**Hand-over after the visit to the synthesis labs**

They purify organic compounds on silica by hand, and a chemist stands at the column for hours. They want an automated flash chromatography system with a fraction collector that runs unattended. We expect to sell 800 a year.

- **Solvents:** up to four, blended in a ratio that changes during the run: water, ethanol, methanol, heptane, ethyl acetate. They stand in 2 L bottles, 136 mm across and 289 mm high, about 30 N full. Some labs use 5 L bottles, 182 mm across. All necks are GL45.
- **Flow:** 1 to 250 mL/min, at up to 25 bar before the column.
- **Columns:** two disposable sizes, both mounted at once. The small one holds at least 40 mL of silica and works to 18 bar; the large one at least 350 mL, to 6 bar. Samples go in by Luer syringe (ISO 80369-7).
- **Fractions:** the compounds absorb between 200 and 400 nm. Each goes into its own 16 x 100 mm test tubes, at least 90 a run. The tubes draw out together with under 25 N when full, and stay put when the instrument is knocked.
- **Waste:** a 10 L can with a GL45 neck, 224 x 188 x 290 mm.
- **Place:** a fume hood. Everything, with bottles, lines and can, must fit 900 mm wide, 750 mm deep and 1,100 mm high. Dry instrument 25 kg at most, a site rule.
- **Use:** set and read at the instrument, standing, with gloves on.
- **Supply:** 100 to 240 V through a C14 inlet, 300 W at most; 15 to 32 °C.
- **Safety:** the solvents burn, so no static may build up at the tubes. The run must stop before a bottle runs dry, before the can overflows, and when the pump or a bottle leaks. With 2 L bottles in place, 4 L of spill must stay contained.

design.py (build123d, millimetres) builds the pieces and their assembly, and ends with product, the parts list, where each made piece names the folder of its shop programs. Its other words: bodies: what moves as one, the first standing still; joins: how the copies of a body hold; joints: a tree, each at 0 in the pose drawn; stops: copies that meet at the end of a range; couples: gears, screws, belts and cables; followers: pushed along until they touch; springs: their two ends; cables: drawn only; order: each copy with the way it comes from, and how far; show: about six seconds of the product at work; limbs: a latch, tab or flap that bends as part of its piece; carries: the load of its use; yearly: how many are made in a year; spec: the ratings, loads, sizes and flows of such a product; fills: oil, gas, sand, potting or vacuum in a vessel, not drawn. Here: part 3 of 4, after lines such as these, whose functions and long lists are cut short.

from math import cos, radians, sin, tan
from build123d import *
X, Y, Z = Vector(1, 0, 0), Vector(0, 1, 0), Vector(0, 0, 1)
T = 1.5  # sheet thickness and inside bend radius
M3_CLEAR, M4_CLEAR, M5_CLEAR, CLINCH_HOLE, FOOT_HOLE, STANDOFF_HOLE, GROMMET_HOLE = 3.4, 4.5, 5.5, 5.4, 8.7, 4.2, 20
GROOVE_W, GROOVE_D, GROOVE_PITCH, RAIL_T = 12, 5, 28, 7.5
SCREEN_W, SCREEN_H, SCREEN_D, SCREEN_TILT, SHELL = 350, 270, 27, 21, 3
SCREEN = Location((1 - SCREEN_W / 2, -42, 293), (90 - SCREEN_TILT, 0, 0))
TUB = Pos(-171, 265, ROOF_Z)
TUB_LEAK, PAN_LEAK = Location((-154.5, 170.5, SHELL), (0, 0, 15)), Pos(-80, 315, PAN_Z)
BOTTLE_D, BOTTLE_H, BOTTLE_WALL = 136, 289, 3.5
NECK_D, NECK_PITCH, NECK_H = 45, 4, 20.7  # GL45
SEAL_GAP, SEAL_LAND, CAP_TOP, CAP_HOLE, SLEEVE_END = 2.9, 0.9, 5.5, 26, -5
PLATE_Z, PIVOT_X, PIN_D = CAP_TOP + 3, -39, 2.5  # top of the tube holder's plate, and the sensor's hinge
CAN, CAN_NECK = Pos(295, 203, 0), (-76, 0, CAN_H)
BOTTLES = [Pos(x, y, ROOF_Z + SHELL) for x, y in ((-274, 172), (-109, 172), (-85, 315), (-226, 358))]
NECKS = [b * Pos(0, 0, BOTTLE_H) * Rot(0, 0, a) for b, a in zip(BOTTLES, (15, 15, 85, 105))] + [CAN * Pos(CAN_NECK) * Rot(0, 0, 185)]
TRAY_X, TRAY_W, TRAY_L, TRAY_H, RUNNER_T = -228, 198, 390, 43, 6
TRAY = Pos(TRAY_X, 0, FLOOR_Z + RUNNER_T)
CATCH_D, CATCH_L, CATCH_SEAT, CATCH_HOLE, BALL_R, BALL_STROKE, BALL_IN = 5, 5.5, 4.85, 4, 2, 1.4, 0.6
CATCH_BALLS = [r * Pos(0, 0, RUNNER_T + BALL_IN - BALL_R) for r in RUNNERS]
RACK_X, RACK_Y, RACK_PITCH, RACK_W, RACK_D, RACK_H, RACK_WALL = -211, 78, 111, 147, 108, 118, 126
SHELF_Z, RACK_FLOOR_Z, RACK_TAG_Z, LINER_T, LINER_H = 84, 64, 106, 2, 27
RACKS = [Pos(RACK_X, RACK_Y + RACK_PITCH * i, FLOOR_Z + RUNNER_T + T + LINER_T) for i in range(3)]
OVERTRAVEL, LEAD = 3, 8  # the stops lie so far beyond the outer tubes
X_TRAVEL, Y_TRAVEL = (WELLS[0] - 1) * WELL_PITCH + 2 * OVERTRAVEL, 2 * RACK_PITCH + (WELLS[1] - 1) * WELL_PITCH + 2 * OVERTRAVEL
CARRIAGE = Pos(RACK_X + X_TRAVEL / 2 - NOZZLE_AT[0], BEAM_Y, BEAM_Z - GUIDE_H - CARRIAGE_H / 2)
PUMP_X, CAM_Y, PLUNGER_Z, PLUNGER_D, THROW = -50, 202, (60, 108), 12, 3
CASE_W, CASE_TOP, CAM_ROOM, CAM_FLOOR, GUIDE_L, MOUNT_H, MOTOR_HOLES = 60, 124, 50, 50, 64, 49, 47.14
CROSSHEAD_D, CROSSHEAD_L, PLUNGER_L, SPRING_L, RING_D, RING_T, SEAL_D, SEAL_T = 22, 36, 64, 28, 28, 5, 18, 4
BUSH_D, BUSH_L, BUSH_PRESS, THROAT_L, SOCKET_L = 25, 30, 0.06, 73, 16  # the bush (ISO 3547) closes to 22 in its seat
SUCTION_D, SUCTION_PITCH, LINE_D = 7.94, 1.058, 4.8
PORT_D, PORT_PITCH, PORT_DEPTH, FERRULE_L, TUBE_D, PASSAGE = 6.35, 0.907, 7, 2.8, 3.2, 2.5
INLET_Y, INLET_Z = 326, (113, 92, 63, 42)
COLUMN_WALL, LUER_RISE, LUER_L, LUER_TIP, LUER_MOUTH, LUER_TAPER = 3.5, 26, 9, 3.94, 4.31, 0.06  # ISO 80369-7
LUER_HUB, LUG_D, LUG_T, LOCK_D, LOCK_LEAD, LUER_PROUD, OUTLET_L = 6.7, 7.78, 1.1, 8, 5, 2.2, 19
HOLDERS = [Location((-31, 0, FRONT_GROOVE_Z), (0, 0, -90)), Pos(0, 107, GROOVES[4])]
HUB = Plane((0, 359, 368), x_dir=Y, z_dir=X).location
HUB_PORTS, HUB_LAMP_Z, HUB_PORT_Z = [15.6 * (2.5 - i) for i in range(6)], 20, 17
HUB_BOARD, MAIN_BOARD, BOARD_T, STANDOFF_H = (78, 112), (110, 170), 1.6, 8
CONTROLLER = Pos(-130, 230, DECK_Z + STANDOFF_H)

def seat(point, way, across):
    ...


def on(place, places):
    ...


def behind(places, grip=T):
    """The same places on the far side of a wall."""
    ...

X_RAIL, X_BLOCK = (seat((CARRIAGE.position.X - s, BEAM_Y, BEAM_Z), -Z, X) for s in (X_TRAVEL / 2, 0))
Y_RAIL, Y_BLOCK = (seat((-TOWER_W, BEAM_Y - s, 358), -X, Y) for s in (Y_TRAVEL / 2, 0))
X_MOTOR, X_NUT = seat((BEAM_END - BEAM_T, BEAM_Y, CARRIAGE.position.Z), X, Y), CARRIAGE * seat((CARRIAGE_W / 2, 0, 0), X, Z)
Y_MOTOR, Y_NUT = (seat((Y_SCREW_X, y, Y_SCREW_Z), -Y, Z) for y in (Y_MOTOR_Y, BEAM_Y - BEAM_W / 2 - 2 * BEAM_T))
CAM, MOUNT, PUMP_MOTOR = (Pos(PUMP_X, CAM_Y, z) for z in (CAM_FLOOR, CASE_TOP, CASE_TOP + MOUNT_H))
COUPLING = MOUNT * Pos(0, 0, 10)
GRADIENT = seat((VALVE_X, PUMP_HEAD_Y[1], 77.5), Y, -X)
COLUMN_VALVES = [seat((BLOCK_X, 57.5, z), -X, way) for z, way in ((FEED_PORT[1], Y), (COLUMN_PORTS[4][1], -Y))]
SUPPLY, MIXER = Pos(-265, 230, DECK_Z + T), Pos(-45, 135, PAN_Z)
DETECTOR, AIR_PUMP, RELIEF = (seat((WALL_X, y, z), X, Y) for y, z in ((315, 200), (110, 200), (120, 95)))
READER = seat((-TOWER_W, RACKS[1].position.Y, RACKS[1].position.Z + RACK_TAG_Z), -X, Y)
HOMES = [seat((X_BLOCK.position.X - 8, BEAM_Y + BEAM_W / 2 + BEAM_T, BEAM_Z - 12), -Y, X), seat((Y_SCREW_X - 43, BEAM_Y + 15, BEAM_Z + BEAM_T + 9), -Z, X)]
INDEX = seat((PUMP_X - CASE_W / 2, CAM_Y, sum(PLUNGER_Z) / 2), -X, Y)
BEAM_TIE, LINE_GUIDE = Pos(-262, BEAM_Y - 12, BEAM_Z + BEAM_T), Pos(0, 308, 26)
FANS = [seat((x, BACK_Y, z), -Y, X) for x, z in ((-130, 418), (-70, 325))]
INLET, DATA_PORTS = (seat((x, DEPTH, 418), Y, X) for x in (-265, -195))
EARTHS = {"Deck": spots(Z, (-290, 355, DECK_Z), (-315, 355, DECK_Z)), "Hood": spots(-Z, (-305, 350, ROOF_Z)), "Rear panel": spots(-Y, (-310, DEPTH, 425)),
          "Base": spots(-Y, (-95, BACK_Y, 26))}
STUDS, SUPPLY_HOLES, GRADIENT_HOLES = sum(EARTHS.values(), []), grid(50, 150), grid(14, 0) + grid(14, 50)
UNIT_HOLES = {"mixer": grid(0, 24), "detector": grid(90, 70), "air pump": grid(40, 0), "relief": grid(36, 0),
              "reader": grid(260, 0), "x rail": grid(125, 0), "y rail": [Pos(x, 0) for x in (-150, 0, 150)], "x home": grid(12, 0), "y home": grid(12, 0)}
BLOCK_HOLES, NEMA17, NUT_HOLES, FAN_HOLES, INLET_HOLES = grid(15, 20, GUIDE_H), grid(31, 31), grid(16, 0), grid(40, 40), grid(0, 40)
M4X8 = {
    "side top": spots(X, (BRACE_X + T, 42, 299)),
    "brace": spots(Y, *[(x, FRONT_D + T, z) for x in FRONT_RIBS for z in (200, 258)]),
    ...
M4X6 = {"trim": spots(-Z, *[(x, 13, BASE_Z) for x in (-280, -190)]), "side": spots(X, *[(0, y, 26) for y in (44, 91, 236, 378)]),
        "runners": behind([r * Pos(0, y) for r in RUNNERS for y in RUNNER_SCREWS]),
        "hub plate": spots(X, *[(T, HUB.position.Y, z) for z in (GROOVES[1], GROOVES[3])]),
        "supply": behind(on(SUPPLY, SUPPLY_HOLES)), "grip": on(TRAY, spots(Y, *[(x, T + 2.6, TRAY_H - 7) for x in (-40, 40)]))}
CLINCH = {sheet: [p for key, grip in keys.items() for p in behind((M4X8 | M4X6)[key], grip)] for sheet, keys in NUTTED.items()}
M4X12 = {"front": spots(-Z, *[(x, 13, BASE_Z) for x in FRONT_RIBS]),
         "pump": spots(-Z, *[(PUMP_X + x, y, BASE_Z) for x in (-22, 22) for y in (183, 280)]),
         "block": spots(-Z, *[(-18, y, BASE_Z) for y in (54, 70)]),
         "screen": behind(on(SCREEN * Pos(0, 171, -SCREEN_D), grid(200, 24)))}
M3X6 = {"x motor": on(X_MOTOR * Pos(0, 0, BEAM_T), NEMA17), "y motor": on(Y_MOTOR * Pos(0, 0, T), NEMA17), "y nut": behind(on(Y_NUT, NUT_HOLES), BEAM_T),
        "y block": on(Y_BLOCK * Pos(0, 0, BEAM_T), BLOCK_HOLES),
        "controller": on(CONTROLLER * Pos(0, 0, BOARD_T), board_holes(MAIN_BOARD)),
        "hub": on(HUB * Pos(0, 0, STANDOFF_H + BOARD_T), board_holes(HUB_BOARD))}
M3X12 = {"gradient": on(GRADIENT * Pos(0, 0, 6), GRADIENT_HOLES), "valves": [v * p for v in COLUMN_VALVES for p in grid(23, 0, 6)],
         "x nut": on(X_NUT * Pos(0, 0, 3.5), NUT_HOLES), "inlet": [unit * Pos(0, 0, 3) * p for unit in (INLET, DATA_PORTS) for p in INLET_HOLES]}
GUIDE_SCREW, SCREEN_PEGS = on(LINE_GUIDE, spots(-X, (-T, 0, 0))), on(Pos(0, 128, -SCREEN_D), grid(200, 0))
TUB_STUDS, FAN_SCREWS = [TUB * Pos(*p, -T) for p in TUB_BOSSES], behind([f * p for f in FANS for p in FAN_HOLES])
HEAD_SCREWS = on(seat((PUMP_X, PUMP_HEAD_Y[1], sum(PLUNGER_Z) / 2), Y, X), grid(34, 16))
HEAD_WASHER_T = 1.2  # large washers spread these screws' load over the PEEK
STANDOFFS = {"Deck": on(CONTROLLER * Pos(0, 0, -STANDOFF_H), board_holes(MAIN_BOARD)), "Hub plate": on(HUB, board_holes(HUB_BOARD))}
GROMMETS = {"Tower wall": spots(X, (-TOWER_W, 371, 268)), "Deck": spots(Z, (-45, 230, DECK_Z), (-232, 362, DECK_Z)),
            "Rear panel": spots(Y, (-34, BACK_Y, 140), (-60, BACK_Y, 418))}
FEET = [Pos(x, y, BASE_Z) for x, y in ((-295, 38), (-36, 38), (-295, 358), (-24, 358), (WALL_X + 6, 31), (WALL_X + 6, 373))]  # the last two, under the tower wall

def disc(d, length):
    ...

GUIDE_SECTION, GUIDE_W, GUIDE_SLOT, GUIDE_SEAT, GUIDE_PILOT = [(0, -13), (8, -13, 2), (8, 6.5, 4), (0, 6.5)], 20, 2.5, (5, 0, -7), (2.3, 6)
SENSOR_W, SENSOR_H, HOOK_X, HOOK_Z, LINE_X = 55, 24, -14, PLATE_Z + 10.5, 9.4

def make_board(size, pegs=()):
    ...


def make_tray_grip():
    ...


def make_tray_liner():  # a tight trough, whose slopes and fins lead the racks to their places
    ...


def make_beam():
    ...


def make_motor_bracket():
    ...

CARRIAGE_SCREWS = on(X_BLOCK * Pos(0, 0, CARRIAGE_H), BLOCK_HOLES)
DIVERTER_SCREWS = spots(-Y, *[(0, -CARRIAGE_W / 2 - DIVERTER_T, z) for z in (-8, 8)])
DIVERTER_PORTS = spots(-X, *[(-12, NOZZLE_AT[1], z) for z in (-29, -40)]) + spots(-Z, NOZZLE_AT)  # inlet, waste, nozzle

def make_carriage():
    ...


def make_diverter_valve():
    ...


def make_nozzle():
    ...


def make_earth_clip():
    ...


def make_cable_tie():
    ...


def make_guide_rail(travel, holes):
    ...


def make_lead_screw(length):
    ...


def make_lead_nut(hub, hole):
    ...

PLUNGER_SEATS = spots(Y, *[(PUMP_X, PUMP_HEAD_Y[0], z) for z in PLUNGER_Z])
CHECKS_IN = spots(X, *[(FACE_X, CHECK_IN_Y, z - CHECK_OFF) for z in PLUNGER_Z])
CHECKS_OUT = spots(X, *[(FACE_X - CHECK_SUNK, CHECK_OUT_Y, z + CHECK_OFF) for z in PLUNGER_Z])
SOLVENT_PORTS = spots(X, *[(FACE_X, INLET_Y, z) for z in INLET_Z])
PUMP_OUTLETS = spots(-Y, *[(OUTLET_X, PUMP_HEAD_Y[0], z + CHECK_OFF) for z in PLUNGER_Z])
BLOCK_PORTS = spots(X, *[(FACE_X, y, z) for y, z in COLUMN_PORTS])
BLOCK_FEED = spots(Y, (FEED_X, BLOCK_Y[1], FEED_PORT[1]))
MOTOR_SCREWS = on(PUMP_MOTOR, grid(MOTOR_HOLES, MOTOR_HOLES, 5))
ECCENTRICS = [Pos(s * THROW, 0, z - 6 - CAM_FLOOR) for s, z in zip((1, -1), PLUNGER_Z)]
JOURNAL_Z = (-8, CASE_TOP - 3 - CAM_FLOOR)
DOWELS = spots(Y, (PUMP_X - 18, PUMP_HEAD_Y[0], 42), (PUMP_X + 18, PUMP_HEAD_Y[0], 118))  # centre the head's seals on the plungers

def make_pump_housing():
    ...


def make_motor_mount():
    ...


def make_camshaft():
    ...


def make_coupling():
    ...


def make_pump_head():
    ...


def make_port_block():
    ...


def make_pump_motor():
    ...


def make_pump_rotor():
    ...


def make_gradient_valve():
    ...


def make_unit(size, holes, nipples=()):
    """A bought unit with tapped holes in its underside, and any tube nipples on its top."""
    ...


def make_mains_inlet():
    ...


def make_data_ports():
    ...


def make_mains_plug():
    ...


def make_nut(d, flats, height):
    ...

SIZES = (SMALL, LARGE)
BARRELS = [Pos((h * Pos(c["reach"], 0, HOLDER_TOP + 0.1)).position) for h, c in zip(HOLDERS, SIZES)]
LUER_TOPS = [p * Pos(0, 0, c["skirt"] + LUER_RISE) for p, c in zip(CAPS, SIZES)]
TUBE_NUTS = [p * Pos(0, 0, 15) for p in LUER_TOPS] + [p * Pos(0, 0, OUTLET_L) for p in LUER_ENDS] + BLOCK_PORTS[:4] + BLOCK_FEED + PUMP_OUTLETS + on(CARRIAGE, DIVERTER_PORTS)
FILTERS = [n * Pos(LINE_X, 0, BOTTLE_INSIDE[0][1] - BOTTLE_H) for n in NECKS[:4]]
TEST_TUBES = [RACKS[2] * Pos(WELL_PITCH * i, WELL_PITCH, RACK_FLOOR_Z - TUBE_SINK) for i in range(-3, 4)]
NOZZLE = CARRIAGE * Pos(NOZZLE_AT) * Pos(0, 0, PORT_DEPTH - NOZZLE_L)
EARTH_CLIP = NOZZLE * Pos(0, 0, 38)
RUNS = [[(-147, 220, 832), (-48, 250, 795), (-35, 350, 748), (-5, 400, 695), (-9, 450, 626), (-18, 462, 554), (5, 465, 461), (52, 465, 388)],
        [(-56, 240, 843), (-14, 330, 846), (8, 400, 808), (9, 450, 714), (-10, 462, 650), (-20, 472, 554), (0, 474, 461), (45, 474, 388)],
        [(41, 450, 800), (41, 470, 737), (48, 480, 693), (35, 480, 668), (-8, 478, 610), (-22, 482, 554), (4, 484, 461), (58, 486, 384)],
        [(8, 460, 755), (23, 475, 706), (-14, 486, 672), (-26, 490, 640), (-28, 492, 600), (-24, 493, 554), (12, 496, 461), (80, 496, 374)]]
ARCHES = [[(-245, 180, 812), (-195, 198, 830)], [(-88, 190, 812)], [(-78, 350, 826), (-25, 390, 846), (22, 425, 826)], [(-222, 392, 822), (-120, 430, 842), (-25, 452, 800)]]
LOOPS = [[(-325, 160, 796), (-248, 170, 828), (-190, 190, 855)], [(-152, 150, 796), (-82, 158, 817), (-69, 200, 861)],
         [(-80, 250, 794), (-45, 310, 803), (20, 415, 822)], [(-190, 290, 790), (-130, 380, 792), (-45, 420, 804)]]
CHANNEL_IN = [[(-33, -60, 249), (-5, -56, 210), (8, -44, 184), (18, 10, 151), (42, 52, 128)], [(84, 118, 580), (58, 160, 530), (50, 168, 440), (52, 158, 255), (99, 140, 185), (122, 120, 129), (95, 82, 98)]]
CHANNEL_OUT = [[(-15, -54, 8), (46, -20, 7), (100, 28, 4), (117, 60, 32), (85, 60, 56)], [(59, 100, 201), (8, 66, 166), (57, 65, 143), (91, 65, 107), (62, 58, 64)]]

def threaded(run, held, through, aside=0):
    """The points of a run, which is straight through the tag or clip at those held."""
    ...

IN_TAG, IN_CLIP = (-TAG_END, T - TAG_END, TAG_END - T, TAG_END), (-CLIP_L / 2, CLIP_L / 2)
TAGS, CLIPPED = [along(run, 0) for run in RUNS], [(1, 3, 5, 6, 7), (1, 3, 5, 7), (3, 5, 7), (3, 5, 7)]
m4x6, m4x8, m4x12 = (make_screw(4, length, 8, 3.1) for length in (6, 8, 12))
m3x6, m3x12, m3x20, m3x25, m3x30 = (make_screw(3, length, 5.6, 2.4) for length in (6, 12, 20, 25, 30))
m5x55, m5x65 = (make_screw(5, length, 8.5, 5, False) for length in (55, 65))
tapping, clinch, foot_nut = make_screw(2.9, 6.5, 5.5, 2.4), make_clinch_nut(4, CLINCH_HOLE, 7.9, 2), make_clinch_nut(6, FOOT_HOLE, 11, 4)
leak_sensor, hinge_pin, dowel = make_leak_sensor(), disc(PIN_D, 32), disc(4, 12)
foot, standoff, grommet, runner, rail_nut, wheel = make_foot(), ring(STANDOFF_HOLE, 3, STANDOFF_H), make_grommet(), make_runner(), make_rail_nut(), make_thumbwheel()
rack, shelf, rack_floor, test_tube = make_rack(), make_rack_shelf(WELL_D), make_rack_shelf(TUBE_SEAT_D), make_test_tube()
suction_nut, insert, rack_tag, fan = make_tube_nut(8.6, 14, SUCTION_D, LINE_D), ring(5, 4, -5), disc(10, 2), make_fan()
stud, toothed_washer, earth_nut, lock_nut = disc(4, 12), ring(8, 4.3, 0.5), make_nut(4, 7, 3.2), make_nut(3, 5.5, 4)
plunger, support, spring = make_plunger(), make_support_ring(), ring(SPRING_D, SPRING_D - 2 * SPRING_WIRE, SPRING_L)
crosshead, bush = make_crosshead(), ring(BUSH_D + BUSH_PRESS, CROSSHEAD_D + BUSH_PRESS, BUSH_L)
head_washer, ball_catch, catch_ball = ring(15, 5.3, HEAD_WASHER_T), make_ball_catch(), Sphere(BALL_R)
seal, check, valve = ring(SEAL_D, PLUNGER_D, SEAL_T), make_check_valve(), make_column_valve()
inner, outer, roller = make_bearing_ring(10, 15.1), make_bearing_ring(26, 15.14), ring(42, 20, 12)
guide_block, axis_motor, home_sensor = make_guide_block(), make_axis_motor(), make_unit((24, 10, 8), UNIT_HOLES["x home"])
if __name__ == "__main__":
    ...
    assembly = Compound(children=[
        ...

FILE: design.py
        TRAY * make_tray_grip(),  # Tray grip-1
        TRAY * Pos(0, 0, T) * make_tray_liner(),  # Tray liner-1
        *[p * rack for p in RACKS],  # Rack
        *[p * Pos(0, 0, SHELF_Z) * shelf for p in RACKS],  # Rack shelf
        *[p * Pos(0, 0, RACK_FLOOR_Z) * rack_floor for p in RACKS],  # Rack floor
        *[p * seat((RACK_W / 2, 0, RACK_TAG_Z), X, Y) * rack_tag for p in RACKS],  # Rack transponder
        *[p * test_tube for p in TEST_TUBES],  # Test tube
        Y_RAIL * make_guide_rail(Y_TRAVEL, UNIT_HOLES["y rail"]),  # Y rail-1
        Y_BLOCK * guide_block,  # Y block-1
        X_RAIL * make_guide_rail(X_TRAVEL, UNIT_HOLES["x rail"]),  # X rail-1
        X_BLOCK * guide_block,  # X block-1
        Y_MOTOR * axis_motor,  # Y motor-1
        Y_MOTOR * make_lead_screw(340),  # Y lead screw-1
        Y_NUT * make_lead_nut(10, 3),  # Y nut-1
        X_MOTOR * axis_motor,  # X motor-1
        X_MOTOR * make_lead_screw(170),  # X lead screw-1
        X_NUT * make_lead_nut(-10, M3_CLEAR),  # X nut-1
        *[p * home_sensor for p in HOMES],  # Home sensor

        Location() * make_beam(),  # Beam-1
        Location() * make_motor_bracket(),  # Motor bracket-1
        CARRIAGE * make_carriage(),  # Carriage-1
        NOZZLE * make_nozzle(),  # Nozzle-1
        EARTH_CLIP * make_earth_clip(),  # Earth clip-1
        CARRIAGE * make_diverter_valve(),  # Diverter valve-1
        BEAM_TIE * make_cable_tie(),  # Cable tie-1
        Location() * make_pump_housing(),  # Pump housing-1
        MOUNT * make_motor_mount(),  # Motor mount-1
        CAM * make_camshaft(),  # Camshaft-1
        COUPLING * make_coupling(),  # Coupling-1
        *[CAM * Pos(0, 0, z) * inner for z in JOURNAL_Z],  # Bearing inner ring
        *[CAM * Pos(0, 0, z) * outer for z in JOURNAL_Z],  # Bearing outer ring
        *[CAM * p * roller for p in ECCENTRICS],  # Cam bearing
        PUMP_MOTOR * make_pump_motor(),  # Pump motor-1
        PUMP_MOTOR * make_pump_rotor(),  # Pump motor shaft-1
        INDEX * Pos(0, 0, -15) * disc(8, 30),  # Index sensor-1
        INDEX * make_nut(8, 13, 4),  # Index nut-1
        *[p * Pos(0, 0, -GUIDE_L) * bush for p in PLUNGER_SEATS],  # Guide bush
        *[p * Pos(0, 0, -RING_T - SPRING_L - CROSSHEAD_L) * crosshead for p in PLUNGER_SEATS],  # Crosshead
        *[p * Pos(0, 0, -RING_T - SPRING_L - SOCKET_L) * plunger for p in PLUNGER_SEATS],  # Plunger
        *[p * Pos(0, 0, -6) * dowel for p in DOWELS],  # Dowel
        *[p * Pos(0, 0, -RING_T - SPRING_L) * spring for p in PLUNGER_SEATS],  # Return spring
        *[p * Pos(0, 0, -RING_T) * support for p in PLUNGER_SEATS],  # Support ring
        *[p * seal for p in PLUNGER_SEATS],  # Plunger seal
        Location() * make_pump_head(),  # Pump head-1
        *[p * check for p in CHECKS_IN],  # Inlet check valve
        *[p * check for p in CHECKS_OUT],  # Outlet check valve
        GRADIENT * make_gradient_valve(),  # Gradient valve-1
        Location() * make_port_block(),  # Port block-1
        *[p * valve for p in COLUMN_VALVES],  # Column valve
        MIXER * make_unit((30, 44, 34), UNIT_HOLES["mixer"], [(x, y) for x in (-7, 7) for y in (-12, 12)]),  # Mixer-1
        DETECTOR * make_unit((130, 100, 80), UNIT_HOLES["detector"], [(30, -30), (-30, 30)]),  # Detector-1
        AIR_PUMP * make_unit((70, 40, 45), UNIT_HOLES["air pump"], [(20, 0)]),  # Air pump-1
        RELIEF * make_unit((50, 30, 30), UNIT_HOLES["relief"], [(x, y) for x in (-16, 16) for y in (-7, 7)]),  # Relief valve-1
        READER * make_unit((290, 30, 8), UNIT_HOLES["reader"]),  # Rack reader-1
        SUPPLY * make_unit((115, 215, 30), SUPPLY_HOLES),  # Power supply-1
        CONTROLLER * make_board(MAIN_BOARD),  # Controller board-1
        *[p * fan for p in FANS],  # Fan
        INLET * make_mains_inlet(),  # Mains inlet-1
        DATA_PORTS * make_data_ports(),  # Data ports-1
        INLET * Pos(-9, 0) * make_mains_plug(),  # Mains plug-1
        *[p * stud for p in STUDS],  # Earth stud
        *[p * Pos(0, 0, T) * toothed_washer for p in STUDS],  # Toothed washer
        *[p * Pos(0, 0, T + 0.5) * earth_nut for p in STUDS],  # Earth nut
        *[p * grommet for p in sum(GROMMETS.values(), [])],  # Grommet
        *[p * foot for p in FEET],  # Foot
        *[p * Pos(0, 0, T) * foot_nut for p in FEET],  # Foot nut
        *[p * clinch for p in sum(CLINCH.values(), [])],  # Clinch nut
        *[p * standoff for p in sum(STANDOFFS.values(), [])],  # Standoff
        *[p * m4x6 for p in sum(M4X6.values(), [])],  # Screw M4x6
        *[p * m4x8 for p in sum(M4X8.values(), [])],  # Screw M4x8
        *[p * m4x12 for p in sum(M4X12.values(), [])],  # Screw M4x12
        *[p * m3x6 for p in sum(M3X6.values(), [])],  # Screw M3x6
        *[p * m3x12 for p in sum(M3X12.values(), [])],  # Screw M3x12
        *[p * m3x30 for p in CARRIAGE_SCREWS],  # Screw M3x30
        *[p * head_washer for p in HEAD_SCREWS],  # Head washer
        *[p * Pos(0, 0, HEAD_WASHER_T) * m5x55 for p in HEAD_SCREWS],  # Screw M5x55
        *[p * m5x65 for p in MOTOR_SCREWS],  # Screw M5x65
        *[p * tapping for p in GUIDE_SCREW],  # Tapping screw
        *[p * m3x25 for p in FAN_SCREWS],  # Screw M3x25
        *[p * lock_nut for p in behind(FAN_SCREWS, T + 15) + behind(M3X12["inlet"], T + 3)],  # Lock nut
        *[CARRIAGE * p * m3x20 for p in DIVERTER_SCREWS],  # Screw M3x20
    ])

TABLES = {"Screw M4x6": M4X6, "Screw M4x8": M4X8, "Screw M4x12": M4X12, "Screw M3x6": M3X6, "Screw M3x12": M3X12,
          "Clinch nut": CLINCH, "Standoff": STANDOFFS, "Grommet": GROMMETS, "Earth stud": EARTHS, "Toothed washer": EARTHS, "Earth nut": EARTHS}


def copies(piece, *numbers):
    return [f"{piece}-{n}" for n in numbers]


def listed(piece, *keys):
    """Names and places of the copies under these keys of a table."""
    rows = [(key, p) for key, places in TABLES[piece].items() for p in places]
    return {f"{piece}-{n}": p for n, (key, p) in enumerate(rows, 1) if key in keys}


def at(place, *point):
    return (place * Pos(*point or (0, 0, 0))).position


def axis(place, way=Z):
    return at(place, *way) - at(place)


def put(names, way=Z, travel=30):
    return {"put": [names] if isinstance(names, str) else names, "from": way, "travel": travel}


def fit(piece, *keys, sense=1):
    """A step for each direction in which these small parts go in."""
    ways = {}
    for name, place in listed(piece, *keys).items():
        ways.setdefault(tuple(round(sense * c, 4) for c in axis(place)), []).append(name)
    return [put(names, way, 4 if piece == "Clinch nut" else 25) for way, names in ways.items()]


def group(name, first, *steps, way=Z, travel=60, **more):
    return [{"group": name, "steps": [{"put": [first] if isinstance(first, str) else first}, *steps]}, put("@" + name, way, travel) | more]


def panel(sheet, *steps, **way):
    """A sheet with its clinch nuts, standoffs, grommets and earth studs."""
    return group(sheet.lower(), sheet + "-1", *fit("Clinch nut", sheet), *fit("Standoff", sheet, sense=-1), *fit("Grommet", sheet),
                 *fit("Earth stud", sheet, sense=-1), *fit("Toothed washer", sheet), *fit("Earth nut", sheet), *steps, **way)


def thread(male, d, pitch, start, end, place=Location(), **more):
    return {"male": male, "d": d, "pitch": pitch, "from": list(at(place, 0, 0, start)), "to": list(at(place, 0, 0, end)), **more}


def line(d, finish, *points):
    """A tube or lead through points, each on the frame or given as (body, point)."""
    held = [(p[0], Vector(p[1])) if isinstance(p, tuple) and len(p) == 2 else ("frame", Vector(p)) for p in points]
    legs = [(b[1] - a[1]).normalized() for a, b in zip(held, held[1:])]
    return {"d": d, "finish": finish, "through": [[*p, (a + b).normalized()] for p, a, b in zip(held, legs[:1] + legs, legs + legs[-1:])]}


def tube(*points, d=TUBE_D):
    return line(d, "#e9edf2 plastic tube", *points)


def lead(*points, d=3.6, finish="black rubber"):
    return line(d, finish, *points)


def out(place, *point, reach=12):
    """Two points that leave a port along its axis."""
    return [at(place, *point), at(place, *point) + axis(place) * reach]


def nut(place):
    return [at(place, 0, 0, z) for z in (-PORT_DEPTH, 17, 21)]


NECK_THREAD, CAP_THREAD = (True, NECK_D, NECK_PITCH, 0, -22), thread(False, NECK_D, NECK_PITCH, -NECK_H, SEAL_LAND)
THREADS = {
    "Bottle": [thread(*NECK_THREAD, Pos(0, 0, BOTTLE_H))], "Waste can": [thread(*NECK_THREAD, Pos(CAN_NECK))], "Bottle cap": [CAP_THREAD],
    **{f"{size} barrel": [thread(True, c["thread"], 3, c["above"] + c["skirt"] - COLUMN_WALL - 1.2, c["above"] + 1)] for size, c in zip(("Small", "Large"), SIZES)},
    # a cap's two lugs are the outside half of the Luer lock's two-start thread (ISO 80369-7)
    **{f"{size} column cap": [thread(False, c["thread"], 3, 0, c["skirt"] - COLUMN_WALL - 1),
                              thread(True, LUG_D, LOCK_LEAD / 2, 0, -LUG_T, Pos(0, 0, c["skirt"] + LUER_RISE), starts=2)] for size, c in zip(("Small", "Large"), SIZES)},
    "Thumbwheel": [thread(True, 4, 0.7, -7.4, -1.5)], "Rail nut": [thread(False, 4, 0.7, 0, -GROOVE_D, Rot(0, 90, 0))],
    **{piece: [thread(True, PORT_D, PORT_PITCH, 4, FERRULE_L - PORT_DEPTH)] for piece in ("Tube nut", "Short nut")},
    "Suction nut": [thread(True, SUCTION_D, SUCTION_PITCH, 4, FERRULE_L - PORT_DEPTH)],
    "Luer inlet": [thread(False, PORT_D, PORT_PITCH, 15, 8)], "Index sensor": [thread(True, 8, 1, 0, 30)],
    "Luer outlet": [thread(False, PORT_D, PORT_PITCH, OUTLET_L, OUTLET_L - PORT_DEPTH)],
    "Diverter valve": [thread(False, PORT_D, PORT_PITCH, 0, -PORT_DEPTH, p) for p in DIVERTER_PORTS],
    **{piece: [thread(False, LOCK_D, LOCK_LEAD / 2, -4, 3, starts=2)] for piece in ("Luer collar", "Lock ring")}, "Foot": [thread(True, 6, 1, 0, 6)],
    "Inlet check valve": [thread(True, 10, 1, 0, -6.4)], "Outlet check valve": [thread(True, 10, 1, 0, -6.4)],
    "X lead screw": [thread(True, 8, 2, 3, 170, starts=4)], "Y lead screw": [thread(True, 8, 2, 3, 340, starts=4)],
    "X nut": [thread(False, 8, 2, 3.5, -10, starts=4)], "Y nut": [thread(False, 8, 2, 0, 10, starts=4), *[thread(False, 3, 0.5, 0, 3.5, p) for p in NUT_HOLES]],
    **{f"{a} motor": [thread(False, 3, 0.5, 0, -5, p) for p in NEMA17] for a in "XY"},
    **{f"{a} block": [thread(False, 3, 0.5, 0, -3.5, p) for p in BLOCK_HOLES] for a in "XY"},
    **{piece: [thread(False, 4, 0.7, 0, 7.5, p) for p in holes] for piece, holes in
       zip(("Mixer", "Detector", "Air pump", "Relief valve", "Rack reader", "X rail", "Y rail", "Home sensor"), UNIT_HOLES.values())},
    "Power supply": [thread(False, 4, 0.7, 0, 5, p) for p in SUPPLY_HOLES],
    "Touch panel": [thread(False, 4, 0.7, -T - SHELL, -14, p) for p in on(SCREEN.inverse(), M4X12["screen"])],
}
GREY, SILVER, BLUE, TAN, ORANGE, BLACK, WHITE = "#d2d3d4 paint", "aluminium", "#0b2f9e plastic", "#c9a270 plastic", "#ff8410 plastic", "black plastic", "white plastic"
MADE = {  # material, finish: pieces
    ("aluminium 5052-H32", GREY): ["Base", "Tower wall", "Deck", "Hood", "Side panel", "Rear panel"],
    ("steel DC01", "zinc steel"): ["Beam", "Motor bracket", "Hub plate", "Tower brace"],
    ("aluminium 5052-H32", SILVER): ["Bezel", "Tray", "Rack", "Rack shelf", "Rack floor"],
    ("aluminium 6063-T6", SILVER): ["Trim", "Trim cap", "Tower front", "Side rail", "Rail nut"],
    ("aluminium 6061-T6", SILVER): ["Pump housing", "Motor mount", "Carriage"],
    ("stainless steel 316", "stainless steel"): ["Nozzle"],
    ("stainless steel 440C", "stainless steel"): ["Crosshead"],
    ("ceramic ZrO2", "white ceramic"): ["Plunger"],
    ("alloy steel 42CrMo4", "steel"): ["Camshaft"],
    ("free-cutting steel 11SMnPb30", "blackened steel"): ["Thumbwheel"],
    ("spring steel", "steel"): ["Return spring"],
    ("PEEK", TAN): ["Pump head", "Port block", "Support ring", "Tube holder"],
    ("PP", BLUE): ["Tub", "Screen housing", "Hub cover", "Solvent tag"],
    ("PP", BLACK): ["Line clip", "Drip pan"],
    ("PP ESD", "#3b3d40 plastic"): ["Tray liner"],
    ("PP ESD", "#c4c6c8 plastic"): ["Runner"],
    ("PP", "#3b3d40 plastic"): ["Tray grip"],
    ("PP medical", WHITE): ["Small barrel", "Large barrel", "Small distributor", "Large distributor"],
    ("PP", ORANGE): ["Small column cap", "Large column cap"],
    ("PPS-GF40", BLACK): ["Bottle cap"],
    ("acetal (POM)", BLACK): ["Small holder", "Large holder", "Line guide"],
    ("PTFE", WHITE): ["Waste insert"],
    ("FR4", "green plastic"): ["Controller board", "Hub board"],
    ("borosilicate glass 3.3", "clear"): ["Bottle", "Test tube"],
}
BOUGHT = {  # piece: name, finish, material, grams. Each is an outline in its chief material
    "Touch panel": ("15 inch touch panel computer with QR reader, USB socket and power key 24 V 30 W", "#aeb4bb paint", "aluminium", 2400),
    "Leak sensor": ("optical leak sensor 5 V with push-on clip", WHITE, "PFA", 12),
    "Level sensor": ("60 GHz radar level sensor 5 V 0.5 W", BLACK, "PPS-GF40", 64),
    "Hinge pin": ("coiled spring pin ISO 8750 2.5 x 32", "stainless steel", "stainless steel 304", 0.8),
    "Waste can": ("stackable 10 L jerrycan with blown-in handle and GL45 neck", WHITE, "HDPE", 520),
    "Roof seal": ("self-adhesive FKM sponge strip 8 x 2", "black rubber", "foam", 3),
    "Inlet filter": ("weighted solvent inlet filter for 3/16 inch tube", "stainless steel", "stainless steel 316", 20),
    "Light pipe": ("press-in light pipe 3 mm", WHITE, "PC", 0.1),
    "Small frit": ("porous PE frit 28.3 x 3", WHITE, "HDPE", 1.4), "Large frit": ("porous PE frit 56.3 x 3", WHITE, "HDPE", 5),
    "Luer inlet": ("adapter male Luer lock to 1/4-28", "#8c1620 plastic", "PEEK", 1),
    "Luer collar": ("adapter male Luer lock to 1/4-28", BLACK, "PEEK", 0.7),
    "Lock ring": ("stationary Luer lock ring ISO 80369-7", WHITE, "PP medical", 0.5),
    "Luer outlet": ("adapter female Luer lock to 1/4-28", "#8c1620 plastic", "PEEK", 1),
    "Tube nut": ("flangeless fitting 1/4-28 with ferrule", TAN, "PEEK", 1.2),
    "Short nut": ("short flangeless fitting 1/4-28 with ferrule", BLACK, "PEEK", 0.9),
    "Suction nut": ("short flangeless fitting 5/16-24 with ferrule, for 3/16 inch tube", BLACK, "PEEK", 1),
    **{piece: ("press-in ball plunger latch 5 x 5.5, ball 4, stroke 1.4, 1.5 to 3.5 N", "stainless steel", material, 0.3)
       for piece, material in (("Ball catch", "stainless steel 304"), ("Catch ball", "stainless steel 440C"))},
    "Y rail": ("miniature linear guide MGN12C x 349 with end stops", "steel", "stainless steel 440C", 220),
    "Y block": ("miniature linear guide MGN12C x 349 with end stops", "steel", "stainless steel 440C", 35),
    "X rail": ("miniature linear guide MGN12C x 166 with end stops", "steel", "stainless steel 440C", 105),
    "X block": ("miniature linear guide MGN12C x 166 with end stops", "steel", "stainless steel 440C", 35),
    "Y motor": ("NEMA 17 stepper motor 24 V 6 W with lead screw Tr8x8 x 340", "black paint", "steel", 170),
    "Y lead screw": ("NEMA 17 stepper motor 24 V 6 W with lead screw Tr8x8 x 340", "stainless steel", "stainless steel 304", 110),
    "X motor": ("NEMA 17 stepper motor 24 V 6 W with lead screw Tr8x8 x 170", "black paint", "steel", 170),
    "X lead screw": ("NEMA 17 stepper motor 24 V 6 W with lead screw Tr8x8 x 170", "stainless steel", "stainless steel 304", 60),
    "Y nut": ("flanged lead nut Tr8x8, tapped M3", "brass", "brass C360", 12), "X nut": ("flanged lead nut Tr8x8", "brass", "brass C360", 12),
    "Pump motor": ("NEMA 23 stepper motor with driver and enable input 24 V 70 W 3 Nm", "black paint", "steel", 1300),
    "Pump motor shaft": ("NEMA 23 stepper motor with driver and enable input 24 V 70 W 3 Nm", "steel", "steel", 40),
    "Coupling": ("flexible jaw coupling 25 x 30, clamp hubs with D bores 10, 5 Nm", "aluminium", "aluminium", 30),
    "Guide bush": ("PTFE-lined wrapped bronze bush 22 x 25 x 30", "bronze", "phosphor bronze", 26),
    "Index sensor": ("inductive proximity switch M8x1 x 30 5 V 0.1 W", "stainless steel", "stainless steel 304", 10),
    "Plunger seal": ("spring-energised PTFE lip seal 12 x 18 x 4", BLACK, "PTFE", 1),
    "Inlet check valve": ("inlet ball check valve cartridge M10x1 with two FFKM O-rings", TAN, "PEEK", 3),
    "Outlet check valve": ("outlet ball check valve cartridge M10x1 with two FFKM O-rings", TAN, "PEEK", 3),
    "Gradient valve": ("four-channel gradient solenoid valve 24 V 4 W, face mount with FFKM seals", BLACK, "PEEK", 220),
    "Column valve": ("3/2 solenoid valve 24 V 5 W 35 bar, face mount with FFKM seals", BLACK, "PEEK", 110),
    "Mixer": ("static mixer with air check valve and pressure transducer 5 V 40 bar", "stainless steel", "stainless steel 316", 250),
    "Relief valve": ("spring relief valve 33 bar with FFKM seat, through ports for pressure and waste", "stainless steel", "stainless steel 316", 220),
    "Detector": ("UV diode array detector 200 to 400 nm with flow cell 24 V 30 W", "black paint", "aluminium", 1300),
    "Air pump": ("diaphragm air pump 24 V 6 W", BLACK, "PPS-GF40", 200),
    "Diverter valve": ("3/2 rocker solenoid valve 24 V 3 W, ports 1/4-28", BLACK, "PEEK", 45),
    "Earth clip": ("earthing spring clip with tab, for 1/8 inch tube", "stainless steel", "stainless spring steel 301", 0.5),
    "Cable tie": ("push-mount cable tie for a 4.8 hole", BLACK, "PA6", 0.8),
    "Rack reader": ("RFID reader with three antennas 5 V 1 W", BLACK, "PP", 70),
    "Rack transponder": ("on-metal RFID transponder 10 x 2, self-adhesive", BLACK, "PPS-GF40", 0.5),
    "Home sensor": ("flat inductive proximity switch 5 V 0.1 W", BLACK, "PBT-GF30", 6),
    "Power supply": ("enclosed power supply 100-240 V to 24 V 250 W", "aluminium", "aluminium", 800),
    "Fan": ("fan 50 x 15 24 V 2 W", BLACK, "PBT-GF30", 25),
    "Mains inlet": ("mains inlet C14 with switch and two T4A fuses", BLACK, "PA6", 45),
    "Data ports": ("panel coupler with RJ45 and three USB A sockets", BLACK, "PBT-GF30", 35),
    "Mains plug": ("C13 plug with strain relief, moulded on its mains cord, 250 V 10 A", BLACK, "PVC", 35),
    "Head washer": ("large washer DIN 9021 5.3 x 15 x 1.2", "stainless steel", "stainless steel 304", 1.5),
    "Toothed washer": ("toothed lock washer DIN 6798 A 4.3", "zinc steel", "spring steel", 0.2),
    "Grommet": ("rubber grommet 20", "black rubber", "rubber EPDM", 2), "Foot": ("rubber-soled foot 20 x 15 with stud M6 x 6", "black rubber", "steel", 14),
}
STANDARD = {"Cap seal": "ORING 35.5x3.5", "Small column seal": "ORING 22.5x3", "Large column seal": "ORING 50.5x3", "Insert": "INSERT M4x5", "Lock nut": "ISO10511 M3",
            "Bearing inner ring": "BEARING 6000", "Bearing outer ring": "BEARING 6000", "Cam bearing": "BEARING 6004",
            "Earth stud": "STUD M4x12", "Tub stud": "STUD M4x12", "Earth nut": "ISO4032 M4", "Foot nut": "CLINCH M6", "Clinch nut": "CLINCH M4", "Standoff": "STANDOFF M3x8",
            "Tapping screw": "TAPPING 2.9x6.5", "Dowel": "ISO2338 4x12", "Index nut": "ISO4035 M8x1", "Screw M5x55": "ISO4762 M5x55", "Screw M5x65": "ISO4762 M5x65",
            **{f"Screw {size}": f"ISO7045 {size}" for size in ("M4x6", "M4x8", "M4x12", "M3x6", "M3x12", "M3x20", "M3x25", "M3x30")}}
PIECES = {name: {"folder": name.lower().replace(" ", "_"), "material": material, "finish": finish} for (material, finish), names in MADE.items() for name in names}
PIECES |= {name: {**PIECES["Solvent tag"], "finish": finish} for name, finish in (("Inlet tag", "#b4b4b4 plastic"), ("Outlet tag", ORANGE))}
PIECES |= {name: dict(zip(("bought", "finish", "material", "grams"), row)) for name, row in BOUGHT.items()}
PIECES |= {name: {"bought": size} for name, size in STANDARD.items()}
for name in ("Cap seal", "Small column seal", "Large column seal"):
    PIECES[name]["material"] = "rubber FFKM"
for name, threads in THREADS.items():
    PIECES[name]["threads"] = threads

# Sockets along the controller's edges, (x, y) on the board
SOCKETS = {"supply": (-46, 60), "x motor": (-48, 25), "y motor": (-48, -5), "panel": (-48, -35), "fan": (-48, -60),
           "pump": (48, 62), "valves": (48, 32), "detector": (48, -2), "sensors": (48, -24), "hub": (48, -52), "home": (-30, -48)}
PLUG = {name: at(CONTROLLER, *p, BOARD_T + 2) for name, p in SOCKETS.items()}
LUGS = [[at(p, 3, 0, 4), at(p, 6, 0, 14)] for p in STUDS]
(WALL_HOLE,), (TOWER_HOLE, BAY_HOLE), (WET_HOLE, DRY_HOLE) = ([p.position for p in places] for places in GROMMETS.values())


def into_tower(socket, n, *points):
    shift = Rot(0, 0, 30 * n) * Pos(5, 0)
    return lead(PLUG[socket], PLUG[socket] + Z * 22, *[TOWER_HOLE + shift.position + Z * z for z in (30, 5, -20)], *points, d=2.5)


def to_carriage(y, z, *points):
    """Out of the tower behind the carriage's travel, and in a slack loop under the beam and its screws."""
    loop = [(-200, 374), (-285, 352), (-310, 285), (-275, 235), (-240, 275), (-222, 332)]
    return [*[WALL_HOLE + (x, y, z) for x in (14, -10)], *[(*p, WALL_HOLE.Z + 1.5 * z) for p in loop], *[("carriage", p) for p in points]]


def to_beam(x, *points):
    """In a slack loop to the tie on the beam."""
    return [(-240 + 3 * x, 200, 366), (-262 + 3 * x, 185, 356), *[("beam", p) for p in (at(BEAM_TIE, x, -20, 5.5), at(BEAM_TIE, x, 6, 5.5), *points)]]


CABLES = []
for n, (run, arch, loop, held) in enumerate(zip(RUNS, ARCHES, LOOPS, CLIPPED)):
    z, neck = INLET_Z[n], NECKS[n]
    CABLES += [tube(("frame" if n else "bottle", at(FILTERS[n], 0, 0, 25)), *[("frame" if n else "holder", at(neck, *p)) for p in ((LINE_X, 0, -30), (LINE_X, 0, 12), (17, 0, 32))],
                    *arch, *threaded(run, [0], IN_TAG)[:4], *threaded(run, held, IN_CLIP)[1:],
                    (88 + 5 * n, 445 + 8 * n, 318), (95 + 5 * n, 410, 200), (62, 340, z + 6), *nut(SOLVENT_PORTS[n])[::-1], d=LINE_D),
               lead(*[("frame" if n else "sensor", at(neck, x, 0, 24.5)) for x in (-52, -56)], *loop, *threaded(run, [0], IN_TAG[::3], 8.5)[:2], *threaded(run, held, IN_CLIP, 6.3)[1:],
                    (110, 470, 300 - 6 * n), (70, 490, 270 - 6 * n), (-5, 445, 330), *[at(HUB, x, HUB_PORTS[n], HUB_PORT_Z) for x in (56, 36)])]
for n in range(2):
    CABLES += [tube(*[("frame" if n else "luer", p) for p in nut(TUBE_NUTS[n])], *threaded(CHANNEL_IN[n], [] if n else [2], IN_TAG), *nut(BLOCK_PORTS[n])[::-1]),
               tube(*[("frame" if n else "column", p) for p in nut(TUBE_NUTS[n + 2])], *threaded(CHANNEL_OUT[n], [] if n else [1], IN_TAG), *nut(BLOCK_PORTS[n + 2])[::-1]),
               tube(*nut(PUMP_OUTLETS[n]), (-12, 180, 80 + 30 * n), *out(MIXER, 7 - 14 * n, 12, 38, reach=20)[::-1])]
CABLES += [
    tube(*out(MIXER, 7, -12, 38, reach=20), *out(RELIEF, 16, -7, 34, reach=20)[::-1]),
    tube(*out(RELIEF, -16, -7, 34, reach=20), (-25, 115, 105), *nut(BLOCK_FEED[0])[::-1]),
    tube(*out(AIR_PUMP, 20, 0, 49), *out(MIXER, -7, -12, 38, reach=60)[::-1]),
    tube(*nut(BLOCK_PORTS[4]), (45, 95, 46), (33, 190, 24), *[at(LINE_GUIDE, *GUIDE_SEAT) + Y * y for y in (-22, -11, 11, 20)], (10, 395, 38), (-25, 425, 110),
         WET_HOLE + (-3, 8, 0), WET_HOLE + (-3, -8, 0), *out(DETECTOR, 30, -30, 84, reach=16)[::-1]),
    tube(*out(DETECTOR, -30, 30, 84), (-30, 315, 268), (-85, 366, 271), *to_carriage(-3, 1.5, *nut(CARRIAGE * DIVERTER_PORTS[0])[::-1])),
    tube(*out(RELIEF, 16, 7, 34), (-90, 160, 135), (-102, 225, 220), (-102, 250, 268), (-95, 350, 268), *to_carriage(3, -1, *nut(CARRIAGE * DIVERTER_PORTS[1])[::-1])),
    tube(*out(RELIEF, -16, 7, 34), (-40, 125, 135), (-12, 170, 140), (-12, 300, 140), (-28, 365, 140), WET_HOLE + (3, -8, 0), WET_HOLE + (3, 8, 0), (60, 470, 200), (130, 330, 320),
         *[at(NECKS[4], *p) for p in ((40, -10, 40), (17, 0, 32), (LINE_X, 0, 16), (LINE_X, 0, 12), (LINE_X, 0, -45))]),
    lead(*[at(NECKS[4], x, 0, 24.5) for x in (-52, -62)], (262, 245, 316), (200, 330, 280), (90, 440, 240), (0, 440, 300),
         *[at(HUB, x, HUB_PORTS[4], HUB_PORT_Z) for x in (56, 36)]),
    lead(*[at(HUB, x, HUB_PORTS[5], HUB_PORT_Z) for x in (36, 56)], (38, 442, 337), (55, 460, 314), (15, 440, 295), (-50, 430, 380), DRY_HOLE + Y * 10, DRY_HOLE - Y * 10,
         PLUG["hub"] + Z * 35, PLUG["hub"], d=4.5, finish=WHITE),
    lead(at(TUB * TUB_LEAK, 0, 0, 9), at(TUB, -155, 176, 90), at(TUB, -155, 187, 112), at(TUB, -155, 197, 85), at(TUB, -135, 196, -15), DRY_HOLE + (-4, 20, 0),
         DRY_HOLE + (-4, -10, 0), PLUG["sensors"] + Z * 30, PLUG["sensors"], d=3, finish=WHITE),
    lead(PLUG["pump"], PLUG["pump"] + Z * 30, *[TOWER_HOLE + Z * z for z in (38, 5, -20)], *out(PUMP_MOTOR, 0, 0, 130)[::-1], d=5.5),  # 4 x 0.5 mm2
    into_tower("valves", 1, (-20, 360, 300), (-14, 360, 150), at(GRADIENT, 0, 44.5, 25)),
    *[into_tower("valves", 2 + n, (-60, 160, 320), (-90, 62, 240), (-90, 62, 170), at(p, 0, 0, 62), at(p, 0, 0, 46)) for n, p in enumerate(COLUMN_VALVES)],
    into_tower("valves", 4, (-85, 355, 290), *to_carriage(0, 4.5, at(CARRIAGE, -30, -20, -23), at(CARRIAGE, -12, -20, -19))),
    into_tower("valves", 5, (-60, 170, 340), at(AIR_PUMP, 0, 60, 25), at(AIR_PUMP, 0, 20, 25)),
    into_tower("detector", 6, at(DETECTOR, 0, 70, 50), at(DETECTOR, 0, 50, 50)),
    into_tower("sensors", 7, (-45, 160, 320), *out(MIXER, 0, 0, 34, reach=60)[::-1]),

    into_tower("fan", 9, (-35, 350, 340), at(FANS[1], 25, 0, 8)),
    into_tower("sensors", 8, (-90, 345, 280), WALL_HOLE + (12, -3.5, -3), WALL_HOLE + (-4, -3.5, -3), (-132, 372, 240), at(READER, 170, -15, 5), at(READER, 145, 0, 4)),
    into_tower("sensors", 10, (-92, 240, 320), (-94, 240, 130), *out(PAN_LEAK, 0, 0, 9, reach=30)[::-1]),
    into_tower("home", 11, (-105, 215, 320), (-112, 205, 120), *out(INDEX, 0, 0, 15)[::-1]),
    lead(PLUG["y motor"], PLUG["y motor"] + Z * 30, BAY_HOLE + (3, 0, 25), BAY_HOLE + (3, 0, -10), at(Y_MOTOR, 0, 21, -14)),
    lead(PLUG["x motor"], PLUG["x motor"] + Z * 30, BAY_HOLE + (-3, 0, 25), BAY_HOLE + (-3, 0, -10), *to_beam(-1, at(X_MOTOR, 6, 40, 20), at(X_MOTOR, 0, 36, -14), at(X_MOTOR, 0, 21, -14))),
    *[lead(PLUG["home"], PLUG["home"] + Z * 35, BAY_HOLE + (0, y, 25), BAY_HOLE + (0, y, -10), *way, d=2) for y, way in (
        (4, to_beam(1.8, *[at(HOMES[0], *p) for p in ((-95, 20, -2), (-90, 10, -4.8), (-88, -9, -4.8), (-80, -12, 2), (-28, 0, 4), (-12, 0, 4))])),
        (-4, [at(HOMES[1], -24, 0, -8), at(HOMES[1], -20, 0, 4), at(HOMES[1], -12, 0, 4)]))],
    lead(at(DATA_PORTS, 0, 0, -24), (-196, 330, 432), (-196, 130, 432), at(SCREEN, -8, 150, -60), at(SCREEN, -8, 150, -32), d=6),
    lead(PLUG["panel"], PLUG["panel"] + Z * 25, at(SCREEN, 0, 150, -60), at(SCREEN, 0, 150, -32), d=5),
    lead(PLUG["fan"], PLUG["fan"] + Z * 35, (-170, 360, 430), at(FANS[0], -25, 0, 8), d=2.5),
    lead(at(SUPPLY, 57.5, 60, 20), at(SUPPLY, 70, 60, 22), PLUG["supply"], d=5),
    *[lead(at(INLET, x, 0, -24), at(SUPPLY, x, 107.5, 20), d=2.5, finish=f"{colour} plastic") for x, colour in ((-16, "brown"), (-2, "blue"))],
    *[lead(*start, *end[::-1], d=2.5, finish="green plastic") for start, end in (
        ([at(INLET, -9, 4, -24)], LUGS[0]), ([at(SUPPLY, -30, 107.5, 20)], LUGS[1]), (LUGS[2], LUGS[1]), (LUGS[3], LUGS[1]),
        ([at(STUDS[4], -3, 0, 4), (-92, 380, 60), (-92, 380, 150), (-94, 380, 280), *[TOWER_HOLE + (5, 0, z) for z in (-20, -8, 8, 30)], (-150, 325, 445), (-290, 345, 440)], LUGS[1]),
        ([at(STUDS[4], -3, 0, 4), (-98, 380, 60), (-98, 380, 150), (-100, 380, 250), *to_carriage(1, -4.8, at(EARTH_CLIP, -25, 0, 3), at(EARTH_CLIP, -7, 0, 3))], []))],
    lead(at(INLET, -9, 0, 50), at(INLET, -9, 0, 75), (-200, 500, 250), (60, 540, 60), (240, 520, 70), (262, 530, 55), (262, 556, 4), d=6),
]

SOLVENTS = copies("Bottle", 1, 2, 3, 4)
BODIES = {
    "frame": [],
    "tray": ["Tray-1", "Tray grip-1", "Tray liner-1", *listed("Clinch nut", "Tray"), *listed("Screw M4x6", "grip"),
             *copies("Rack", 2, 3), *copies("Rack shelf", 2, 3), *copies("Rack floor", 2, 3), *copies("Rack transponder", 2, 3), *copies("Test tube", *range(1, 8))],
    "catch 1": ["Catch ball-1"], "catch 2": ["Catch ball-2"],
    "rack": ["Rack-1", "Rack shelf-1", "Rack floor-1", "Rack transponder-1"],
    "beam": ["Beam-1", "Y block-1", "Y nut-1", "X rail-1", "X motor-1", "Home sensor-1", "Cable tie-1", *listed("Screw M3x6", "x motor", "y nut", "y block"),
             *listed("Screw M4x8", "x rail", "x home")],
    "carriage": ["Carriage-1", "X block-1", "X nut-1", "Diverter valve-1", "Nozzle-1", "Earth clip-1", *copies("Tube nut", 12, 13, 14),
                 *listed("Screw M3x12", "x nut"), *copies("Screw M3x20", 1, 2), *copies("Screw M3x30", 1, 2, 3, 4)],
    "y screw": ["Y lead screw-1"], "x screw": ["X lead screw-1"],
    "camshaft": ["Camshaft-1", "Coupling-1", "Pump motor shaft-1", *copies("Cam bearing", 1, 2), *copies("Bearing inner ring", 1, 2)],
    "plunger 1": ["Crosshead-1", "Plunger-1"], "plunger 2": ["Crosshead-2", "Plunger-2"], "fitting": ["Tube nut-5"],
    "bottle": ["Bottle-1", "Inlet filter-1"], "cap": ["Bottle cap-1", "Cap seal-1"], "holder": ["Tube holder-1"], "sensor": ["Level sensor-1", "Hinge pin-1"],
    "column holder": ["Small holder-1", "Rail nut-1"], "thumbwheel": ["Thumbwheel-1"],
    "column": ["Small barrel-1", "Small column cap-1", "Small distributor-1", "Small column seal-1", *copies("Small frit", 1, 2), "Lock ring-1", "Luer outlet-1", "Tube nut-3"],
    "luer": ["Luer collar-1", "Luer inlet-1", "Tube nut-1"],
}
TURN = 360 / LEAD  # degrees of a lead screw for each mm
BALL_RISE = CATCH_L + BALL_STROKE - RUNNER_T - BALL_IN  # of a catch's ball, once the tray is out
JOINTS = [
    {"name": "pump", "type": "hinge", "on": "frame", "moves": "camshaft", "at": at(CAM), "axis": Z},
    *[{"name": f"plunger {n}", "type": "slide", "on": "frame", "moves": f"plunger {n}", "at": at(p, 0, 0, -45), "axis": Y, "range": [-THROW, THROW]}
      for n, p in enumerate(PLUNGER_SEATS, 1)],
    {"name": "y screw", "type": "hinge", "on": "frame", "moves": "y screw", "at": at(Y_MOTOR), "axis": Y, "range": [0, Y_TRAVEL * TURN]},
    {"name": "beam", "type": "slide", "on": "frame", "moves": "beam", "at": at(Y_BLOCK, 0, 0, 5), "axis": Y, "range": [-Y_TRAVEL, 0]},
    {"name": "x screw", "type": "hinge", "on": "beam", "moves": "x screw", "at": at(X_MOTOR), "axis": X, "range": [0, X_TRAVEL * TURN]},
    {"name": "carriage", "type": "slide", "on": "beam", "moves": "carriage", "at": at(X_BLOCK, 0, 0, 5), "axis": X, "range": [-X_TRAVEL, 0]},
    {"name": "tray", "type": "slide", "on": "frame", "moves": "tray", "at": at(TRAY, 0, 200, 0), "axis": -Y, "range": [0, TRAY_L], "comes_out": True,
     "holds_by": ["Catch ball-1", "Tray-1"]},
    *[{"name": f"catch {n}", "type": "slide", "on": "frame", "moves": f"catch {n}", "at": at(p), "axis": Z, "range": [BALL_RISE - BALL_STROKE, BALL_RISE]}
      for n, p in enumerate(CATCH_BALLS, 1)],
    {"name": "rack", "type": "slide", "on": "tray", "moves": "rack", "at": at(RACKS[0]), "axis": Z, "range": [0, 80], "comes_out": True, "lifts_off": True},
    {"name": "fitting", "type": "screw", "on": "frame", "moves": "fitting", "at": at(BLOCK_PORTS[0]), "axis": X, "pitch": PORT_PITCH, "range": [0, 1800], "comes_out": True},
    {"name": "bottle", "type": "slide", "on": "frame", "moves": "bottle", "at": at(BOTTLES[0]), "axis": Z, "range": [0, 120], "loose": True},
    {"name": "cap", "type": "screw", "on": "bottle", "moves": "cap", "at": at(NECKS[0]), "axis": Z, "pitch": NECK_PITCH, "range": [0, 1900], "comes_out": True},
    {"name": "swivel", "type": "hinge", "on": "cap", "moves": "holder", "at": at(NECKS[0], 0, 0, 4), "axis": Z},  # the cap turns while holder and line stand still
    {"name": "sensor", "type": "hinge", "on": "holder", "moves": "sensor", "at": at(NECKS[0], PIVOT_X, 0, PLATE_Z), "axis": axis(NECKS[0], -Y), "range": [0, 90],
     "holds_by": ["Level sensor-1", "Tube holder-1"]},
    {"name": "column holder", "type": "slide", "on": "frame", "moves": "column holder", "at": at(HOLDERS[0], -GROOVE_D / 2, 0, 0), "axis": -X, "range": [0, 110],
     "comes_out": True, "after": {"thumbwheel": 180}, "holds_by": ["Small holder-1", "Tower front-1"]},
    {"name": "thumbwheel", "type": "screw", "on": "column holder", "moves": "thumbwheel", "at": at(HOLDERS[0]), "axis": -Y, "pitch": 0.7, "range": [0, 2200], "comes_out": True},
    {"name": "column", "type": "slide", "on": "column holder", "moves": "column", "at": at(BARRELS[0]), "axis": -Y, "range": [0, 40], "comes_out": True, "lifts_off": True,
     "holds_by": ["Small holder-1", "Small barrel-1"]},
    {"name": "luer", "type": "screw", "on": "column", "moves": "luer", "at": at(LUER_TOPS[0]), "axis": Z, "pitch": LOCK_LEAD, "starts": 2, "range": [0, 450], "comes_out": True},
]
LIMBS = [*[{"name": f"arm {n}", "of": "Small holder-1", "box": [[43, min(16 * s, 32 * s), -12], [72, max(16 * s, 32 * s), 7]],
            "at": at(HOLDERS[0], 43, 25.5 * s, 0), "axis": [0, 0, s], "range": [0, 6]} for n, s in ((1, 1), (2, -1))],
         *[{"name": f"hook {n}", "of": "Tube holder-1", "box": [[HOOK_X - 6, min(26 * s, 31 * s), PLATE_Z + 0.5], [HOOK_X + 6, max(26 * s, 31 * s), HOOK_Z + 4]],
            "at": at(NECKS[0], HOOK_X, 28.6 * s, PLATE_Z + 0.5), "axis": axis(NECKS[0], -s * X), "range": [0, 6]} for n, s in ((1, 1), (2, -1))]]
STOPS = [{"joint": "tray", "at": 0, "between": ["Tray-1", "Base-1"]},
         *[{"joint": "beam", "at": end, "between": ["Y block-1", "Y rail-1"]} for end in (0, -Y_TRAVEL)],
         *[{"joint": "carriage", "at": end, "between": ["X block-1", "X rail-1"]} for end in (0, -X_TRAVEL)],
         *[{"joint": "sensor", "at": end, "between": ["Level sensor-1", "Tube holder-1"]} for end in (0, 90)]]
JOINS = [*[[name, f"{sheet}-1", "snap" if piece == "Grommet" else "press"] for piece in ("Clinch nut", "Standoff", "Grommet", "Earth stud")
           for sheet in TABLES[piece] for name in listed(piece, sheet)],
         *[[name, "Base-1", "press"] for name in copies("Foot nut", *range(1, 7))],
         ["Trim cap-1", "Trim-1", "glue"], ["Bezel-1", "Touch panel-1", "glue"], ["Roof seal-1", "Hood-1", "glue"], ["Tray liner-1", "Tray-1", "rests"],
         ["Tub-1", "Hood-1", "rests"], *[[name, "Hood-1", "press"] for name in copies("Tub stud", 1, 2)], ["Cable tie-1", "Beam-1", "snap"],
         ["Tube nut-14", "Nozzle-1", "crimp"],  # the ferrule
         ["Waste insert-1", "Tube holder-5", "press"], ["Earth clip-1", "Nozzle-1", "clamp"], *[["Coupling-1", shaft, "clamp"] for shaft in ("Camshaft-1", "Pump motor shaft-1")],
         ["Leak sensor-1", "Tub-1", "press"], ["Leak sensor-2", "Drip pan-1", "press"], ["Light pipe-1", "Hub cover-1", "press"],  # a toothed push-on clip and crush ribs
         ["Luer inlet-2", "Large column cap-1", "press"],  # a Luer taper that its collar draws tight
         ["Mains plug-1", "Mains inlet-1", "press"],  # held by its sprung contacts, and pulls out
         *[[f"{piece}-{n}", "Camshaft-1", "press"] for piece in ("Cam bearing", "Bearing inner ring") for n in (1, 2)],
         *[[f"{piece}-{n}", "Pump housing-1", "press"] for piece in ("Guide bush", "Dowel") for n in (1, 2)],
         *[[f"Plunger-{n}", f"Crosshead-{n}", "glue"] for n in (1, 2)],  # epoxy, on the dry side; the socket's floor takes the thrust
         *[[f"{piece}-{n}", f"Rack-{n}", "weld"] for piece in ("Rack shelf", "Rack floor") for n in (1, 2, 3)],  # spot welds
         *[[f"Test tube-{n}", "Rack floor-3", "rests"] for n in range(1, 8)], *[[f"Rack-{n}", "Tray liner-1", "rests"] for n in (2, 3)],
         *[[f"Insert-{n}", f"Runner-{(n + 1) // 2}", "press"] for n in (1, 2, 3, 4)],  # knurled and set hot
         *[[f"Ball catch-{n}", f"Runner-{n}", "press"] for n in (1, 2)],
         *[[f"Rack transponder-{n}", f"Rack-{n}", "glue"] for n in (1, 2, 3)],
         *[[f"Bottle-{n}", "Tub-1", "rests"] for n in (2, 3, 4)],
         *[[f"Inlet filter-{n}", f"Bottle-{n}", "rests"] for n in (1, 2, 3, 4)]]

ORDER = [
    {"put": ["Base-1"]}, *fit("Clinch nut", "Base"), put(copies("Foot nut", *range(1, 7))), put(copies("Foot", *range(1, 7)), -Z, 10),
    *fit("Earth stud", "Base", sense=-1), *fit("Toothed washer", "Base"), *fit("Earth nut", "Base"), put("Trim-1"), put("Trim cap-1", X),
    *[step for n in (1, 2) for step in group(f"runner {n}", f"Runner-{n}", put(copies("Insert", 2 * n - 1, 2 * n), -Z),
                                             put([f"Ball catch-{n}", f"Catch ball-{n}"], -Z))],
    *fit("Screw M4x6", "trim", "runners"), put("Tower front-1"), *fit("Screw M4x12", "front"),
    *panel("Tower wall", put("Rack reader-1", -X), put(["Y rail-1", "Y block-1"], -X), *fit("Screw M4x8", "reader", "y rail")),
